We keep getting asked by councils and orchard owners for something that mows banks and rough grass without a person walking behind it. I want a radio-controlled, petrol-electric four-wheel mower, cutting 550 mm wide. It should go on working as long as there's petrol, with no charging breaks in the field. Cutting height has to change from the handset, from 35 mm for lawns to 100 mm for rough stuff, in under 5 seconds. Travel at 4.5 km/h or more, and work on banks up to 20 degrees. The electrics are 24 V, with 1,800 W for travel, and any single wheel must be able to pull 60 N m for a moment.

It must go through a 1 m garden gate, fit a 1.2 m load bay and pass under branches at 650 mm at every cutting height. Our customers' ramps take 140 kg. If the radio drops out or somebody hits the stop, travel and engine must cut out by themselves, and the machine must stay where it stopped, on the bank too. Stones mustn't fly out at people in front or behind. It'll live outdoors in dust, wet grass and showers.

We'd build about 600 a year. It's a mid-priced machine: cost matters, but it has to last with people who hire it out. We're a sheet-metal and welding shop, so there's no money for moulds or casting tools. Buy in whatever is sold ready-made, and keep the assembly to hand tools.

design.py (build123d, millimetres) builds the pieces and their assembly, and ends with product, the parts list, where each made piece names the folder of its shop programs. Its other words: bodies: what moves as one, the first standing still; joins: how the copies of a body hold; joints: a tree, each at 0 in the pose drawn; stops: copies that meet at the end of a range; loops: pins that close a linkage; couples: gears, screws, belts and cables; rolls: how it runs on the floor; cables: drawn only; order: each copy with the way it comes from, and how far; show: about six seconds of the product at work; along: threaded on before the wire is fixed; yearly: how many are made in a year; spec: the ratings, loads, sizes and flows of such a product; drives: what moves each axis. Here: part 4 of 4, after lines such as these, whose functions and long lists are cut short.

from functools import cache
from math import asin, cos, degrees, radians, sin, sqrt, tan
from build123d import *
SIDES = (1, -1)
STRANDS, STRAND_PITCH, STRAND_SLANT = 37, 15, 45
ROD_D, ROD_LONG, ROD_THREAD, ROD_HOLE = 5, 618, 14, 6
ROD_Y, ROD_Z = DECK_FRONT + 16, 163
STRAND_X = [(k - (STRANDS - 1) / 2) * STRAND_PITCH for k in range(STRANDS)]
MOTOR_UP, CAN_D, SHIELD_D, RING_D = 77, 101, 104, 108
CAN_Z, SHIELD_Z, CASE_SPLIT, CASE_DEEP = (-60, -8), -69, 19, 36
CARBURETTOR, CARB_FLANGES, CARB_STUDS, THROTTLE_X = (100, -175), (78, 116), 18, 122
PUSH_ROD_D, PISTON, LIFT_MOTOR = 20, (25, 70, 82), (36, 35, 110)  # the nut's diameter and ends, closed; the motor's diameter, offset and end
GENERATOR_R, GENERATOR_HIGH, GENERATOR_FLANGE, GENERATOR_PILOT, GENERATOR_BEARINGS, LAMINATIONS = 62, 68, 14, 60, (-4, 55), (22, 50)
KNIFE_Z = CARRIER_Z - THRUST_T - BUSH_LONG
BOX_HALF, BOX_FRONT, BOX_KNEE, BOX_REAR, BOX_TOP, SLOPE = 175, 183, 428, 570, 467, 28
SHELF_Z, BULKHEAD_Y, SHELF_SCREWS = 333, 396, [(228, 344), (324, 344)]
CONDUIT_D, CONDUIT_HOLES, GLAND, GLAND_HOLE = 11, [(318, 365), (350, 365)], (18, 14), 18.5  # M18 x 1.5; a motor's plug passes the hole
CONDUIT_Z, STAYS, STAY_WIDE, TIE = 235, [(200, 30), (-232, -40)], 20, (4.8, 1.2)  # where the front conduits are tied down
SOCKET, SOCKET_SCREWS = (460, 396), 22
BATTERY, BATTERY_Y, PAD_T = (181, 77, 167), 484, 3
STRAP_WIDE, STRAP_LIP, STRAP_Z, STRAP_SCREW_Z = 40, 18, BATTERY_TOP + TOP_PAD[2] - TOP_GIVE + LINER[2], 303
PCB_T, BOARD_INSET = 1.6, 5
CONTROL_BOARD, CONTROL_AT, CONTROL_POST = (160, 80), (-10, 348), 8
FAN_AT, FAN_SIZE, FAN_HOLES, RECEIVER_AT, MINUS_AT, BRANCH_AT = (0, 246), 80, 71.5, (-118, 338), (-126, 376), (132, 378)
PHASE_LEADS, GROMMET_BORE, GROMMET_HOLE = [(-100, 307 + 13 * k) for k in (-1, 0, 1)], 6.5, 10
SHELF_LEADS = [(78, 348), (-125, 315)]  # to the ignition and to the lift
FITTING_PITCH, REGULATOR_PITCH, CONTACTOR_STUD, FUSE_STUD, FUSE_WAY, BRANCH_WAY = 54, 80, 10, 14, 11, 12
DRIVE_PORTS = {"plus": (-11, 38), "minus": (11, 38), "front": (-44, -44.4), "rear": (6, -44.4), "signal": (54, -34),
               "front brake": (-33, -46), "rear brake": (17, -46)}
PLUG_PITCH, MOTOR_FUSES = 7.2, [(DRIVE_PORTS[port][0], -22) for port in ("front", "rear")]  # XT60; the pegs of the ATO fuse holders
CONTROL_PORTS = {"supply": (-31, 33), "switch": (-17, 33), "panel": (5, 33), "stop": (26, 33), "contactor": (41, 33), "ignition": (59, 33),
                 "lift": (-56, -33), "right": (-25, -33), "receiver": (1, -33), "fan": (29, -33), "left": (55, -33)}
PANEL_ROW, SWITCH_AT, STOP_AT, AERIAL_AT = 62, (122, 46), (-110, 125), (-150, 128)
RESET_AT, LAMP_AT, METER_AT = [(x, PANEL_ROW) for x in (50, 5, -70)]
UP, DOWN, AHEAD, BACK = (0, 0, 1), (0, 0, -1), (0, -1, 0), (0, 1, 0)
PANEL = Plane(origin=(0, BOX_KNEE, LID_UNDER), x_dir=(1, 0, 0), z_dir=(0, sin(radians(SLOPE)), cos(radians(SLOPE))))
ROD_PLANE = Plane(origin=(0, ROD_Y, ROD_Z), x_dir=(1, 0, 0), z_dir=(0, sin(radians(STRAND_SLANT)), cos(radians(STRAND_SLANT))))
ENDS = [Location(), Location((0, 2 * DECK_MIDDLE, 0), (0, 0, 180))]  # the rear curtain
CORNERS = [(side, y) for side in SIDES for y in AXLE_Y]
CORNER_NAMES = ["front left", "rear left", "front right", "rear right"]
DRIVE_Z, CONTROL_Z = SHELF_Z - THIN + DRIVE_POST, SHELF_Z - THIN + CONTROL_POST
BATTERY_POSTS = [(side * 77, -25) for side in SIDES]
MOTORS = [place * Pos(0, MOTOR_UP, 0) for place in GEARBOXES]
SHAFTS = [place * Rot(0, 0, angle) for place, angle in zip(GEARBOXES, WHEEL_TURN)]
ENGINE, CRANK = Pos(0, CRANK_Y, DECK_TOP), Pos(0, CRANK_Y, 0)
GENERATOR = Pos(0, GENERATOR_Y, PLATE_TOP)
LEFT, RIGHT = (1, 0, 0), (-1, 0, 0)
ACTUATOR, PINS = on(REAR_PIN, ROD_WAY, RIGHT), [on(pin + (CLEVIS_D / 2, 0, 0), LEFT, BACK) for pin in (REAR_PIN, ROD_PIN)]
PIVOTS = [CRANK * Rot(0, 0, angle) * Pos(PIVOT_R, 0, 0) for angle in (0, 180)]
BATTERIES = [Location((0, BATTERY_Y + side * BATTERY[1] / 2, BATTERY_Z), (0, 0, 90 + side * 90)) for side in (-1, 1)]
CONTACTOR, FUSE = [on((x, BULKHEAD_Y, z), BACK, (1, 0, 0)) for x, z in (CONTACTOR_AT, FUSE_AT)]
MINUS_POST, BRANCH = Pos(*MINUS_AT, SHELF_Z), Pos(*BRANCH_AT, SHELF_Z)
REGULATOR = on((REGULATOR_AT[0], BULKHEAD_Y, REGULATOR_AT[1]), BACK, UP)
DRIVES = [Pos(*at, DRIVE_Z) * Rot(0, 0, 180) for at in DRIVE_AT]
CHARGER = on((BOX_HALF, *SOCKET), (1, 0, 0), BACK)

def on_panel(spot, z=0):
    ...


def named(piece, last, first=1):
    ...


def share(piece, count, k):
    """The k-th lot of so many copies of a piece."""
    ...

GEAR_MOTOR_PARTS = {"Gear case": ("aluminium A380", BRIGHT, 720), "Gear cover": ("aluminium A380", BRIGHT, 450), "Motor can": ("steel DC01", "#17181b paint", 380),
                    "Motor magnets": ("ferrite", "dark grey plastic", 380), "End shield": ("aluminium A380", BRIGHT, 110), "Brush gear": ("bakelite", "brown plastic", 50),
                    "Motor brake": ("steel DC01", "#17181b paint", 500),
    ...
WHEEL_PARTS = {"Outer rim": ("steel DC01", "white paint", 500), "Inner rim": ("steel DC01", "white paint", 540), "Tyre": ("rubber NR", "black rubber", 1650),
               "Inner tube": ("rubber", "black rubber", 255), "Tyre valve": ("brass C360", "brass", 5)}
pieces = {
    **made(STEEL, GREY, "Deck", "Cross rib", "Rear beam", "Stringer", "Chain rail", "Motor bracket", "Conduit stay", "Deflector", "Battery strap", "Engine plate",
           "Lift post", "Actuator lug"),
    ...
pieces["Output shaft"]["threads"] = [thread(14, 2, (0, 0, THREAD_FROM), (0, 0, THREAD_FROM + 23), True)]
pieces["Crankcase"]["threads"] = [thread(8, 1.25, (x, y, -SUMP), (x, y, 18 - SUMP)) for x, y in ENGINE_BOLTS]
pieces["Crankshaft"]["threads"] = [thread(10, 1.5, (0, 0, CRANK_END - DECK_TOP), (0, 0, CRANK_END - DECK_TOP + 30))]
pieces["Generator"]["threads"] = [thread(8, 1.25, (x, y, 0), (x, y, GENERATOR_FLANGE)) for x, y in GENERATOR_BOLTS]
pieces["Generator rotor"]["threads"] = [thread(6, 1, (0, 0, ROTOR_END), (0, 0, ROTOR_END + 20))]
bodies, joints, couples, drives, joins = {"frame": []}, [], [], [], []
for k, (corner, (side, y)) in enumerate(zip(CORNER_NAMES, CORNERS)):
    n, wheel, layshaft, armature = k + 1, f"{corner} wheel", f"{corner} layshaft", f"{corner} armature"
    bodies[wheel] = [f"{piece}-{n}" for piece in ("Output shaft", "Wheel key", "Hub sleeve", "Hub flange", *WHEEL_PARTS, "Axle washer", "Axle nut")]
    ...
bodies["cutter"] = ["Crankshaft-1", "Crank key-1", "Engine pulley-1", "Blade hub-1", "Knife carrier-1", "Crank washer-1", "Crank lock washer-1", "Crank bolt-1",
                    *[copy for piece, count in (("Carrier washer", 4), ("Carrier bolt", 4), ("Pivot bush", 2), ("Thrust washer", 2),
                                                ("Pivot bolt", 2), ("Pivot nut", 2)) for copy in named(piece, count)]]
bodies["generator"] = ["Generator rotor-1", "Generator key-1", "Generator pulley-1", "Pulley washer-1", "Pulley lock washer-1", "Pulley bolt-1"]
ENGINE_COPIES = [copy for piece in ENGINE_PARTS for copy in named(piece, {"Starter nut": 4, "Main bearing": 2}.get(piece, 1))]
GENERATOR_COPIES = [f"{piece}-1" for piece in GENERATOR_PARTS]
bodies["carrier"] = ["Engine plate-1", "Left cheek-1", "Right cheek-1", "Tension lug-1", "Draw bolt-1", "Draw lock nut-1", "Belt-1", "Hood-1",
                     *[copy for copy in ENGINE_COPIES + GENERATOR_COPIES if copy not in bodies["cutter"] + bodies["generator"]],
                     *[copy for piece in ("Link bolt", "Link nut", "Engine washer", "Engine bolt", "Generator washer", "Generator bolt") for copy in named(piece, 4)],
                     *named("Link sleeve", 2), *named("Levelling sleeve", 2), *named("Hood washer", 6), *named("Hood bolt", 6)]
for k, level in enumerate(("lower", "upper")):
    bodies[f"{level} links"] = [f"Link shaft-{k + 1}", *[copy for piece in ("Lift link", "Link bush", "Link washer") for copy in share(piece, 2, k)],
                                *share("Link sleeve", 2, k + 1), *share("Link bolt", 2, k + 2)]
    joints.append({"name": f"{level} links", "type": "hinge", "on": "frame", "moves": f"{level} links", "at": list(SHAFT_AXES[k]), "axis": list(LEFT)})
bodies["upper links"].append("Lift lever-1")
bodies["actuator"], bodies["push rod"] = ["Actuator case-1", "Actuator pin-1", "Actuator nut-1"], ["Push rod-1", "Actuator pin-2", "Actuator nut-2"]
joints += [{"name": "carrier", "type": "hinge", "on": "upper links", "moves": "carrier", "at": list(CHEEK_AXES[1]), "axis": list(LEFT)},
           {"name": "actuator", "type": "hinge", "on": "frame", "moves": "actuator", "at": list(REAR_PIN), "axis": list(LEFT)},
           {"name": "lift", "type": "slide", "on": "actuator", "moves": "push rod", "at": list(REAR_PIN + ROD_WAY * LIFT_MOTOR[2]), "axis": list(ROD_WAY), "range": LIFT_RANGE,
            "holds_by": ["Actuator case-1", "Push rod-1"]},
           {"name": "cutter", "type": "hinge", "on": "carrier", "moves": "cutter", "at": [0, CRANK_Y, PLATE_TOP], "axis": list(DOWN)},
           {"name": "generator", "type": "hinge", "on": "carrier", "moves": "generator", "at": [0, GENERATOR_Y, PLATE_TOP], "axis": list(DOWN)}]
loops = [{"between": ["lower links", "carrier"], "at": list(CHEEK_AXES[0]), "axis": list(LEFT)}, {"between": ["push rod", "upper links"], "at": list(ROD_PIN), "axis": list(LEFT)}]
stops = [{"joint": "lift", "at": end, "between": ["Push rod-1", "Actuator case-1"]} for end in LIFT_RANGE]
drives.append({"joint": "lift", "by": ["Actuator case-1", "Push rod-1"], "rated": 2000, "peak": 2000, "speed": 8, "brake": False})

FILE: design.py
for n, place in enumerate(PIVOTS, 1):
    bodies[f"knife {n}"] = [f"Knife-{n}"]
    joints.append({"name": f"knife {n}", "type": "hinge", "on": "cutter", "moves": f"knife {n}", "at": list((place * Pos(0, 0, KNIFE_Z)).position),
                   "axis": list(UP), "holds_by": "load"})
for n, place in enumerate([end * Pos(x, ROD_Y, ROD_Z) for end in ENDS for x in STRAND_X], 1):
    bodies[f"chain {n}"] = [f"Chain strand-{n}"]
    joints.append({"name": f"chain {n}", "type": "hinge", "on": "frame", "moves": f"chain {n}", "at": list(place.position), "axis": [1, 0, 0], "slack": True})
couples.append({"follows": "generator", "drive": "cutter", "between": ["Generator pulley-1", "Engine pulley-1"], "belt": "Belt-1"})
drives.append({"joint": "cutter", "by": ["Crankcase-1", "Crankshaft-1"], "rated": 12, "peak": 13, "speed": 18000, "brake": False})

joins += [[copy, "Deck-1", "weld"] for copy in ("Cross rib-1", "Rear beam-1", "Actuator lug-1", "Battery tray-1")]  # the lug after the posts, from the bay's side and round its ends
joins += [[copy, "Deck-1", "weld"] for piece in ("Stringer", "Lift post", "Chain rail", "Conduit stay") for copy in named(piece, 2)]
joins += [[copy, "Engine plate-1", "weld"] for copy in ("Left cheek-1", "Right cheek-1", "Tension lug-1")] + [["Lift lever-1", "Link shaft-2", "weld"]]
for n in (1, 2):
    joins += [[f"Stringer-{n}", "Rear beam-1", "weld"], [f"Cable tie-{n}", f"Conduit stay-{n}", "tie"], [f"Air inlet-{n}", "Rear wall-1", "snap"]]
    joins += [[link, f"Link shaft-{n}", "weld"] for link in share("Lift link", 2, n - 1)]
joins += [[bush, host, "press"] for bush, host in zip(named("Link bush", 8), named("Lift link", 4) + named("Lift post", 2) * 2)]
joins += [[f"{end} wall-1", f"{side} wall-1", "weld"] for end in ("Front", "Rear") for side in ("Left", "Right")]  # MIG stitches, inside
# Inserts and standoffs clinch themselves into masked holes: the sheet flows into their groove, and no interference holds them
CLINCHED = {"Left wall-1": share("Wall insert", 4, 0) + named("Socket insert", 2), "Right wall-1": share("Wall insert", 4, 1),
            "Shelf-1": named("Shelf insert", 6) + named("Fan insert", 4) + named("Fitting insert", 10) + named("Tall standoff", 8) + named("Short standoff", 4),
            "Battery strap-1": named("Strap insert", 2)}
joins += [[copy, host, "press"] for host, inserts in CLINCHED.items() for copy in inserts]
joins += [[copy, "Battery tray-1", "glue"] for copy in ("Tray pad-1", *named("Side pad", 4))]  # the pads are self-adhesive; the receiver sits on tape
joins += [["Strap liner-1", "Battery strap-1", "glue"], ["Strap pad-1", "Strap liner-1", "glue"], ["Seam tape-1", "Panel-1", "glue"]]
joins += [["Receiver-1", "Shelf-1", "glue"], *[[f"Gap pad-{n}", f"Heat sink-{n}", "glue"] for n in (1, 2)]]
joins += [["Main switch-1", "Panel-1", "snap"], ["Battery meter-1", "Panel-1", "snap"]]
joins += [["Transmitter-1", "Lid-1", "rests"]]


def put(names, way=None, travel=40, **more):
    step = {"put": [names] if isinstance(names, str) else list(names)}
    return {**step, "from": list(way), "travel": travel, **more} if way else {**step, **more}


def both_sides(piece, count, travel=20, outward=1):
    """The copies on the left wall, then those on the right."""
    return [put(share(piece, count, k), (side * outward, 0, 0), travel) for k, side in enumerate(SIDES)]


def at_pivots(piece, first, last, travel, outward=1):
    """Copies that alternate between the left and the right of the lift."""
    return [put(named(piece, last, first)[k::2], (side * outward, 0, 0), travel) for k, side in enumerate(SIDES)]


def link_frame(n):
    """A shaft with its two links, and the bushes in their eyes."""
    pair = 2 * n - 1, 2 * n
    return [put(f"Link shaft-{n}"), *at_pivots("Lift link", *pair, 70), *at_pivots("Link bush", *pair, 12)]


SLOPE_UP = tuple(PANEL.z_dir)
order = [put("Deck-1"), put(["Cross rib-1", "Rear beam-1"], DOWN, 120), put(named("Stringer", 2), DOWN, 120), put(named("Chain rail", 2), DOWN, 100),
         *both_sides("Motor bracket", 2), put(named("Lift post", 2), UP), put(["Actuator lug-1", *named("Conduit stay", 2), "Battery tray-1"], UP)]
for k, sign in enumerate(SIDES):
    slant = ROD_PLANE.z_dir
    order += [put(share("Chain strand", STRANDS, k), (0, -sign * slant.Y, -slant.Z), 30), put(f"Chain rod-{k + 1}", (1, 0, 0), ROD_LONG + 10),
              put(f"Rod nut-{2 * k + 1}", (sign, 0, 0), 15), put(f"Rod nut-{2 * k + 2}", (-sign, 0, 0), 15)]
for k, (side, _) in enumerate(CORNERS):
    out = (side, 0, 0)
    order += [put([copy for piece in GEAR_MOTOR_PARTS for copy in share(piece, 2 if piece in ("Armature bearing", "Layshaft bearing") else 1, k)], out, 100),
              put(share("Gearbox bolt", 4, k), out, 70)]
    for pair, rise in enumerate((150, -150)):  # over the deck, then under it
        order += [put(share(piece, 2, 2 * k + pair), path=[[-side * 85, 0, 0], [0, 0, rise]]) for piece in ("Gearbox washer", "Gearbox nut")]
    order.append(put(f"Wheel key-{k + 1}", (SHAFTS[k] * Pos(1, 0, 0)).position - SHAFTS[k].position, 8))
order += [
    *at_pivots("Link bush", 5, 8, 12, -1), put(["Actuator case-1", "Push rod-1"], UP, 60), put("Actuator pin-1", LEFT), put("Actuator nut-1", RIGHT, 15),
    {"group": "lower frame", "steps": link_frame(1)}, {"group": "upper frame", "steps": [*link_frame(2), put("Lift lever-1", RIGHT, 25)]},
    {"group": "carrier set", "steps": [
        put("Engine plate-1"), put("Left cheek-1", LEFT, 60), put("Right cheek-1", RIGHT, 60), put("Tension lug-1", UP),
        put("@lower frame", UP, 100), put("@upper frame", UP, 100), *at_pivots("Link sleeve", 1, 2, 20, -1), *at_pivots("Levelling sleeve", 1, 2, 20, -1),
        *at_pivots("Link bolt", 1, 4, 40), *at_pivots("Link nut", 1, 4, 20, -1)]},
    put("@carrier set", UP, 240), *at_pivots("Link sleeve", 3, 6, 20), *at_pivots("Link washer", 1, 4, 10), *at_pivots("Link bolt", 5, 8, 40),
    put("Actuator pin-2", LEFT), put("Actuator nut-2", RIGHT, 15),
    put(GENERATOR_COPIES, UP, 110), put(named("Generator washer", 4), DOWN, 90), put(named("Generator bolt", 4), DOWN, 100),
    put("Generator key-1", LEFT, 8), put("Generator pulley-1", DOWN, 80), *[put(copy, DOWN, 70) for copy in ("Pulley washer-1", "Pulley lock washer-1", "Pulley bolt-1")],
    put("Draw lock nut-1", AHEAD), put("Draw bolt-1", AHEAD, 55),
    put(ENGINE_COPIES, UP, 160), put(named("Engine washer", 4), DOWN, 90), put(named("Engine bolt", 4), DOWN, 100), put("Crank key-1", LEFT, 8), put("Engine pulley-1", DOWN, 70),
    # The endless belt goes over the rims with the generator slid forward; it is drawn to 300 N, and only then are the generator's bolts tightened
    put("Belt-1", in_place="wound"), put("Hood-1", DOWN, 100), put(named("Hood washer", 6), DOWN), put(named("Hood bolt", 6), DOWN),
    put("Deflector-1", DOWN, 100), put(named("Deflector bolt", 2), UP), put(named("Deflector nut", 2), DOWN),
    {"group": "cutter set", "steps": [
        put("Knife carrier-1"), *[put(named(piece, 2), DOWN) for piece in ("Thrust washer", "Knife", "Pivot bush", "Pivot bolt")], put(named("Pivot nut", 2), UP),
        put("Blade hub-1", UP), put(named("Carrier washer", 4), DOWN), put(named("Carrier bolt", 4), DOWN)]},
    put("@cutter set", DOWN, 80), put("Crank washer-1", DOWN), put("Crank lock washer-1", DOWN), put("Crank bolt-1", DOWN, 60),
    # With the carrier's whole weight on the links, both levelling sleeves are turned alike until the knives run level; then their bolts are tightened to 18 N m
    {"group": "electrics", "steps": [
        put("Shelf-1"), *both_sides("Shelf insert", 2, 5, -1), put(named("Shelf insert", 6, 5), UP, 5), put(named("Fitting insert", 6), AHEAD, 5),
        put(named("Fan insert", 4) + named("Fitting insert", 10, 7), DOWN, 5), put(named("Tall standoff", 8) + named("Short standoff", 4), DOWN, 20),
        put(named("Grommet", 2), UP, 8), put(named("Grommet", 5, 3), BACK, 8),
        put(named("Heat sink", 2), UP), put(named("Sink screw", 4), DOWN, 15), put(named("Gap pad", 2), UP),
        put([*named("Drive board", 2), "Control board-1", "Fan-1", "Receiver-1", "Minus post-1", "Branch fuses-1"], UP),
        put(named("Sink screw", 10, 5) + named("Board screw", 12) + named("Fan screw", 4) + named("Fitting screw", 10, 7), UP),
        put(["Contactor-1", "Fuse-1", "Regulator-1"], BACK), put(named("Fitting screw", 6), BACK)]},
    {"group": "box", "steps": [
        put("Left wall-1"), put(["Front wall-1", "Rear wall-1"], (-1, 0, 0)), put("Right wall-1", (-1, 0, 0)),
        *both_sides("Wall insert", 4, 5, -1), put(named("Socket insert", 2), (-1, 0, 0), 5), put("@electrics", DOWN, 200), *both_sides("Shelf screw", 2),
        *both_sides("Conduit gland", 2), *both_sides("Gland nut", 2, 15, -1), put("Charging socket-1", (1, 0, 0)), put(named("Socket screw", 2), (1, 0, 0), 15),
        *[put([f"Air inlet-{n}", f"Filter mat-{n}"], BACK, 20) for n in (1, 2)]]},
    *[put(copy, UP) for copy in ("Tray pad-1", *named("Side pad", 4))],
    put("@box", UP, 320), put(named("Box bolt", 6), UP), put(named("Box nut", 6), DOWN), put(named("Shelf screw", 6, 5), DOWN, 110),
    *[put(copy, UP, 300) for copy in named("Battery", 2)],
    {"group": "strap", "steps": [put("Battery strap-1"), *both_sides("Strap insert", 1, 5, -1), put("Strap liner-1", DOWN), put("Strap pad-1", DOWN)]},
    put("@strap", path=[[0, 0, 8], [0, 24, 0], [0, 0, 180]]), *both_sides("Strap screw", 1),
    {"group": "panel set", "steps": [
        put("Panel-1"), put(["Stop button-1", "Reset button-1", "Fault lamp-1", "Main switch-1", "Battery meter-1", "Aerial-1", "Seam tape-1"], SLOPE_UP, 50),
        put([*named("Panel nut", 3), "Aerial nut-1"], [-v for v in SLOPE_UP], 50)]},
    put("@panel set", UP, 100), put("Lid-1", UP), *both_sides("Lid screw", 4),
]
for k, (corner, (side, _)) in enumerate(zip(CORNER_NAMES, CORNERS)):
    n, out, back = k + 1, (side, 0, 0), (-side, 0, 0)
    order += [{"group": f"{corner} hub", "steps": [put(f"Hub sleeve-{n}"), put(f"Hub flange-{n}", out)]},
              {"group": f"{corner} set", "steps": [put([f"{piece}-{n}" for piece in WHEEL_PARTS]), put(share("Rim bolt", 4, k), back), put(share("Rim nut", 4, k), out),
                                                   put(f"@{corner} hub", back, 60), put(share("Hub bolt", 4, k), back), put(share("Hub washer", 4, k), out),
                                                   put(share("Hub nut", 4, k), out)]},
              put(f"@{corner} set", out, 90), put(f"Axle washer-{n}", out), put(f"Axle nut-{n}", out)]
order += [put(named("Cable tie", 2), in_place="tied"), put(["Transmitter-1", "Transmitter handle-1"], UP)]


def laid(body, *corners):
    """A lead's way on one body: straight runs, and at each corner the widest bend that there is room for."""
    corners = [Vector(p) for p in corners]
    runs = [b - a for a, b in zip(corners, corners[1:])]
    room = [run.length / (1 if k in (0, len(runs) - 1) else 2) for k, run in enumerate(runs)]
    through = [(corners[0], runs[0])]
    for k, corner in enumerate(corners[1:-1]):
        reach = min(room[k], room[k + 1])
        through += [(corner - runs[k].normalized() * reach, runs[k]), (corner + runs[k + 1].normalized() * reach, runs[k + 1])]
    through.append((corners[-1], runs[-1]))
    through = [point for point, before in zip(through, [None] + through) if not before or (point[0] - before[0]).length > 0.1]
    return [[body, list(point), list(way.normalized())] for point, way in through]


def cable(d, finish, *corners, first=()):
    """A lead on the frame. first: its way on a body that moves, from which it hangs in a free loop."""
    return {"d": d, "finish": finish, "through": [*first, *laid("frame", *corners)]}


def terminal(place, x=0, y=0, z=0):
    return (place * Pos(x, y, z)).position


def down_to(point, z):
    """The last two corners of a lead that comes down on its terminal from this height."""
    return Vector(point.X, point.Y, z), point


def drive_port(k, name, along=0):
    x, y = DRIVE_PORTS[name]
    return terminal(DRIVES[k], x, y + along, PCB_T)


def control_port(name, pin=0):
    """pin: pitches of 2.5 from the socket's middle."""
    return terminal(Pos(*CONTROL_AT, CONTROL_Z + PCB_T) * Pos(*CONTROL_PORTS[name]), 2.5 * pin)


RED, SHEATH = "red rubber", "black rubber"
POLES = ((1, RED), (-1, SHEATH))
MAIN_D, CHARGE_D, MOTOR_D, SUPPLY_D, WIRE_D = 8, GROMMET_BORE, 3.7, 2, 1.6  # 16, 10, 4, 0.75 and 0.34 mm2, the most that the boards' small plugs take
BRIDGE_D, SIGNAL_D = 5.5, 4  # sheathed: ten and five cores of 0.14 mm2
PLUS, LINK_LOW, LINK_HIGH, MINUS = [terminal(place, x, y, BATTERY[2] + 6) for place in BATTERIES for x, y in BATTERY_POSTS]
FUSE_OUT, FUSE_CHARGE, FUSE_IN = [terminal(FUSE, u * FUSE_STUD, v * FUSE_WAY, 24) for u, v in ((1, 1), (1, -1), (-1, -1))]
CONTACTOR_IN, CONTACTOR_OUT = [terminal(CONTACTOR, side * CONTACTOR_STUD, 0, 73) for side in SIDES]
MINUS_STUD, BRANCH_STUD = terminal(MINUS_POST, z=26), terminal(BRANCH, z=26)
CHARGE_TAG, CONTROL_TAG = [terminal(BRANCH, side * BRANCH_WAY, 20, 8.4) for side in SIDES]
# From the wall to the motor's lead entry: front left, rear left, front right, rear right
(LEFT_X, LEFT_Y), (RIGHT_X, RIGHT_Y) = STAYS
CONDUIT_RUNS = [[(210, 266, 322), (208, 226, 280), (LEFT_X, LEFT_Y + 45, CONDUIT_Z), (LEFT_X, LEFT_Y - 45, CONDUIT_Z), (215, -118, 266), (225, -213, 296), (240, -268, 309)],
                [(250, 442, 374), (243, 445, 312)],
                [(-210, 266, 322), (-208, 226, 280), (RIGHT_X, RIGHT_Y + 110, CONDUIT_Z), (RIGHT_X, RIGHT_Y - 65, CONDUIT_Z), (-232, -176, 268), (-240, -236, 310), (-240, -270, 314)],
                [(-250, 442, 374), (-243, 445, 312)]]

# Rails
#   Battery, 24 V 20 Ah: starter batteries, which take an alternator's constant 28 V as a motorcycle's do; 16 mm2 to the fuse block's bus bar.
#   Generator, 55 A: three leads of 10 mm2 (45 A each) to the regulator, and from there 10 mm2 through a 70 A fuse to the bus bar.
#   Charging, 3 A from a mains charger: from the socket through a 15 A branch fuse, 1.5 mm2.
#   Drive, 24 V, 77 A rated and 121 A for seconds: from the bus bar through the 100 A fuse and the 150 A contactor to the two drive boards, all in 16 mm2.
#   Lift, 24 V 2.5 A: through a 5 A branch fuse and a 3 A fuse of its own on the control board, 0.75 mm2.
#   Control, 24 V 0.8 A: through the same branch fuse, the control board's 3 A fuse and the main switch; 5 V 0.2 A is made on that board.
#     It alone feeds the bridges' gate drivers, and it charges their capacitors before the contactor closes.
#   Stop, 24 V 0.4 A: from the control rail through the stop button to the coils of the contactor, the four motor relays, the two lift relays and the ignition relay.
# Loads
#   Wheel motors, 19 A rated and 30 A peak each: the bridge of their side's drive board, through a 30 A fuse, a shunt, a relay and a keyed plug for each motor;
#     two 4 mm2 leads in a conduit, with two of 0.34 mm2 for its brake. The controller holds the higher of a side's two currents to 30 A, and to 19 A after ten seconds.
#     A second contact of each relay feeds the motor's brake from the drive rail, 0.3 A, through a 1 A fuse of its own on the drive board. Without power the relays short the motors and the brakes grip:
#     after a stop, a blown main fuse or switching off, they hold the mower on 20 degrees. Below 23 V the control board slows travel.
#   Lift actuator, 2.5 A: two change-over relays on the control board reverse it, and short it at rest; its own limit switches end the stroke, and its potentiometer
#     gives the height of cut; a five-core cable of 0.34 mm2. The leads of generator and ignition hang in loops that follow the carrier.
#   Contactor coil, fan, fault lamp: a transistor each on the control board; 0.34 mm2 pairs. The battery meter lies on the control rail.
#   Engine: the relay on the control board earths its ignition unless the stop rail holds it, and the cutter runs down with it; a two-core cable.
#   Stop button: opens the stop rail, which cuts the drives' supply, the lift, the ignition and the brakes' coils and shorts the motors, without software. Reset button: an input of the control board.
#   Receiver, 5 V: speed, steering, lift and run as one pulse train to the control board, coax to the aerial.
#   Drive boards: PWM, enable, two currents, temperature, 24 V and the relays' coils in a ten-core cable.
OVER_STRAP = STRAP_Z + STRAP_LIP + 10
cables = [
    cable(MAIN_D, SHEATH, LINK_LOW, (LINK_LOW.X, BATTERY_Y - 36, OVER_STRAP), (LINK_LOW.X, BATTERY_Y + 36, OVER_STRAP), LINK_HIGH),
    cable(MAIN_D, RED, PLUS, *down_to(FUSE_IN, PLUS.Z + 10)),
    cable(MAIN_D, RED, FUSE_OUT, (FUSE_OUT.X, CONTACTOR_IN.Y, FUSE_OUT.Z - 8), CONTACTOR_IN),
    cable(MAIN_D, SHEATH, MINUS, (10, 530, OVER_STRAP), (-22, 480, OVER_STRAP), (-40, 400, 386), MINUS_STUD),
    cable(MAIN_D, RED, CONTACTOR_OUT, (134, 450, 330), (134, 440, 420), *down_to(drive_port(0, "plus"), 420)),
    cable(MAIN_D, RED, CONTACTOR_OUT, (108, 450, 330), (104, 440, 436), *down_to(drive_port(1, "plus"), 436)),
    cable(MAIN_D, SHEATH, MINUS_STUD, (-84, 350, 452), *down_to(drive_port(0, "minus"), 452)),
    cable(MAIN_D, SHEATH, MINUS_STUD, (-118, 350, 430), *down_to(drive_port(1, "minus"), 430)),
    *[cable(CHARGE_D, SHEATH, (-10, 350, z), (x, 350, z), (x, 430, z), (x, 474 + 10 * k, z), terminal(REGULATOR, 26, 12 * k, 78 + 10 * k), terminal(REGULATOR, 26, 12 * k, 34),
            first=laid("carrier", *[terminal(GENERATOR, u, GENERATOR_R + 6, 50 - 7 * k) for u in (14, 24)])) for k, (x, z) in enumerate(PHASE_LEADS, -1)],
    cable(CHARGE_D, RED, terminal(REGULATOR, 32, 24, 27), (-116, 440, 345), (-104, 412, 376), (FUSE_CHARGE.X, 412, 376), FUSE_CHARGE),
    cable(CHARGE_D, SHEATH, terminal(REGULATOR, 32, -24, 27), (-160, 440, 320), (-150, 424, 372), MINUS_STUD),
    cable(MAIN_D, RED, FUSE_OUT, (164, 432, 320), (156, 416, BRANCH_STUD.Z + 16), BRANCH_STUD),
    cable(3, RED, terminal(CHARGER, -5, 0, -18), (CHARGE_TAG.X, SOCKET[0] - 5, SOCKET[1]), (CHARGE_TAG.X, 425, CHARGE_TAG.Z), CHARGE_TAG),
    cable(3, SHEATH, terminal(CHARGER, 5, 0, -18), (110, SOCKET[0] + 5, SOCKET[1] + 2), (70, 440, 444), (-20, 428, 446), (-108, 392, 420), MINUS_STUD),
    cable(SUPPLY_D, RED, CONTROL_TAG, CONTROL_TAG + (0, 12, 0), (CONTROL_TAG.X - 6, 408, 380), *down_to(control_port("supply", -1.6), 380)),
    cable(SUPPLY_D, SHEATH, MINUS_STUD, *down_to(control_port("supply", 1.6), 372)),
    cable(GROMMET_BORE, SHEATH, (*SHELF_LEADS[0], SHELF_Z - 10), (*SHELF_LEADS[0], 384), *down_to(control_port("ignition"), 384),
          first=laid("carrier", terminal(ENGINE, THROTTLE_X + 5, 56, 80), terminal(ENGINE, THROTTLE_X + 5, 85, 78), (74, 125, 250), (74, 170, 217), (74, 236, 217))),
    cable(GROMMET_BORE, SHEATH, (*SHELF_LEADS[1], SHELF_Z - 4), (*SHELF_LEADS[1], 384), *down_to(control_port("lift"), 384),
          first=laid("actuator", *[terminal(ACTUATOR, 0, 25, LIFT_MOTOR[2] + z) for z in (0, 4)])),
    cable(SIGNAL_D, SHEATH, *down_to(terminal(Pos(*RECEIVER_AT, SHELF_Z), 17, 0, 8), 372)[::-1], *down_to(control_port("receiver"), 372)),
    cable(SUPPLY_D, SHEATH, terminal(on_panel(AERIAL_AT), z=-9), terminal(on_panel(AERIAL_AT), z=-24), (-166, 420, 385), (-156, RECEIVER_AT[1], SHELF_Z + 8),
          terminal(Pos(*RECEIVER_AT, SHELF_Z), -23, 0, 8)),
    *[cable(BRIDGE_D, SHEATH, *down_to(control_port(port), top)[::-1], *down_to(drive_port(k, "signal"), top)) for k, (port, top) in enumerate((("left", 390), ("right", 420)))],
]
for pole, colour in POLES:
    cables += [cable(WIRE_D, colour, terminal(on_panel(spot), -pole * half, 0, -deep), terminal(on_panel(spot), -pole * half, 0, -deep - 14),
                     *down_to(control_port(port, pin - pole / 2), 386))
               for spot, half, deep, port, pin in ((SWITCH_AT, 5, 23, "switch", 0), (METER_AT, 5, 18, "panel", -2), (LAMP_AT, 5, 33, "panel", 0), (RESET_AT, 5, 33, "panel", 2))]
    tag = terminal(on_panel(STOP_AT), pole * 5, 0, -39)
    cables.append(cable(WIRE_D, colour, tag, tag - PANEL.z_dir * 8, (tag.X + pole * 14, tag.Y - 6, tag.Z - 4), (STOP_AT[0] + pole * 16, 512, 388), (STOP_AT[0] + 30 + pole * 2, 470, 400),
                        *down_to(control_port("stop", -1.5 * pole), 386)))
    cables += [cable(WIRE_D, colour, terminal(CONTACTOR, -pole * 8, 26, 20.5), terminal(CONTACTOR, -pole * 8, 40, 20.5), (102 - pole * 1.5, 416, 195),
                     (102 - pole * 1.5, 408, 372), *down_to(control_port("contactor", -pole), 372)),
               cable(WIRE_D, colour, (19 - pole, FAN_AT[1] + FAN_SIZE / 2, SHELF_Z + 20), *down_to(control_port("fan", -0.4 * pole), 372))]
for k, ((side, y), run, (hole_y, hole_z)) in enumerate(zip(CORNERS, CONDUIT_RUNS, CONDUIT_HOLES * 2)):
    mouth, plug = Vector(side * (BOX_HALF - GLAND[1]), hole_y, hole_z), "front" if y < 0 else "rear"
    cables.append(cable(CONDUIT_D, "#17181b plastic", mouth, (side * (BOX_HALF + (35 if y < 0 else 48)), hole_y, hole_z), *run))
    for pole, colour in POLES:
        entry, inner = terminal(MOTORS[k], side * pole * 2.2, SHIELD_D / 2 + 3, CAN_Z[0] - 3.5), mouth + (0, pole * 2.2, 0)
        end, top = Vector(run[-1]) + ((pole * 2.2, 0, 0) if y < 0 else (0, pole * 2.2, 0)), (410 if plug == "front" else 394) - pole * 2.5
        cables += [cable(MOTOR_D, colour, end, *(down_to(entry, entry.Z + 16) if y < 0 else [entry])),
                   cable(MOTOR_D, colour, inner, inner - (side * 16, 0, 0), (side * (142 + pole * 2 * (y < 0)), inner.Y, top), *down_to(drive_port(k // 2, plug, -pole * PLUG_PITCH / 2), top))]
        # The brake's leads lie in the hollows between the motor's, and share their grommet
        tail, wire = entry + (0, pole * 3.3, 0), mouth + (0, 0, pole * 2.3)
        end, top = Vector(run[-1]) + ((0, 0, -pole * 2.3) if y < 0 else (pole * 2.3, 0, 0)), (403.8 if plug == "front" else 400.2) - pole * 0.9
        cables += [cable(WIRE_D, colour, end, *(down_to(tail, tail.Z + 16 - pole * 3) if y < 0 else [tail])),
                   cable(WIRE_D, colour, wire, wire - (side * (16 - pole * 5), 0, 0), (side * (142 + pole * 5), hole_y, top),
                         *down_to(drive_port(k // 2, f"{plug} brake", -pole * 1.25), top))]

product = {
    "name": "Radio-controlled four-wheel mower",
    "yearly": 600,
    "pieces": pieces,
    "bodies": bodies,
    "joins": joins,
    "joints": joints,
    "loops": loops,
    "stops": stops,
    "couples": couples,
    "drives": drives,
    "rolls": {"along": list(AHEAD), "wheels": [[f"{corner} wheel", f"Tyre-{k + 1}"] for k, corner in enumerate(CORNER_NAMES)]},
    "cables": cables,
    "order": order,
    "show": [{"move": {"cutter": 1080, "lift": 20}, "seconds": 2.5}, {"move": {"cutter": 2880, "lift": 0, "roll": 750}, "seconds": 2.5, "steady": True},
             {"move": {"cutter": 3600, "roll": 0}, "seconds": 1.5}],
    "spec": {"grams": 125000,
             "size": [888, 1065, 648], "volts": 24, "watts": 1800, "loads": [{"joint": "front left wheel", "newton_metres": 60}]},
}
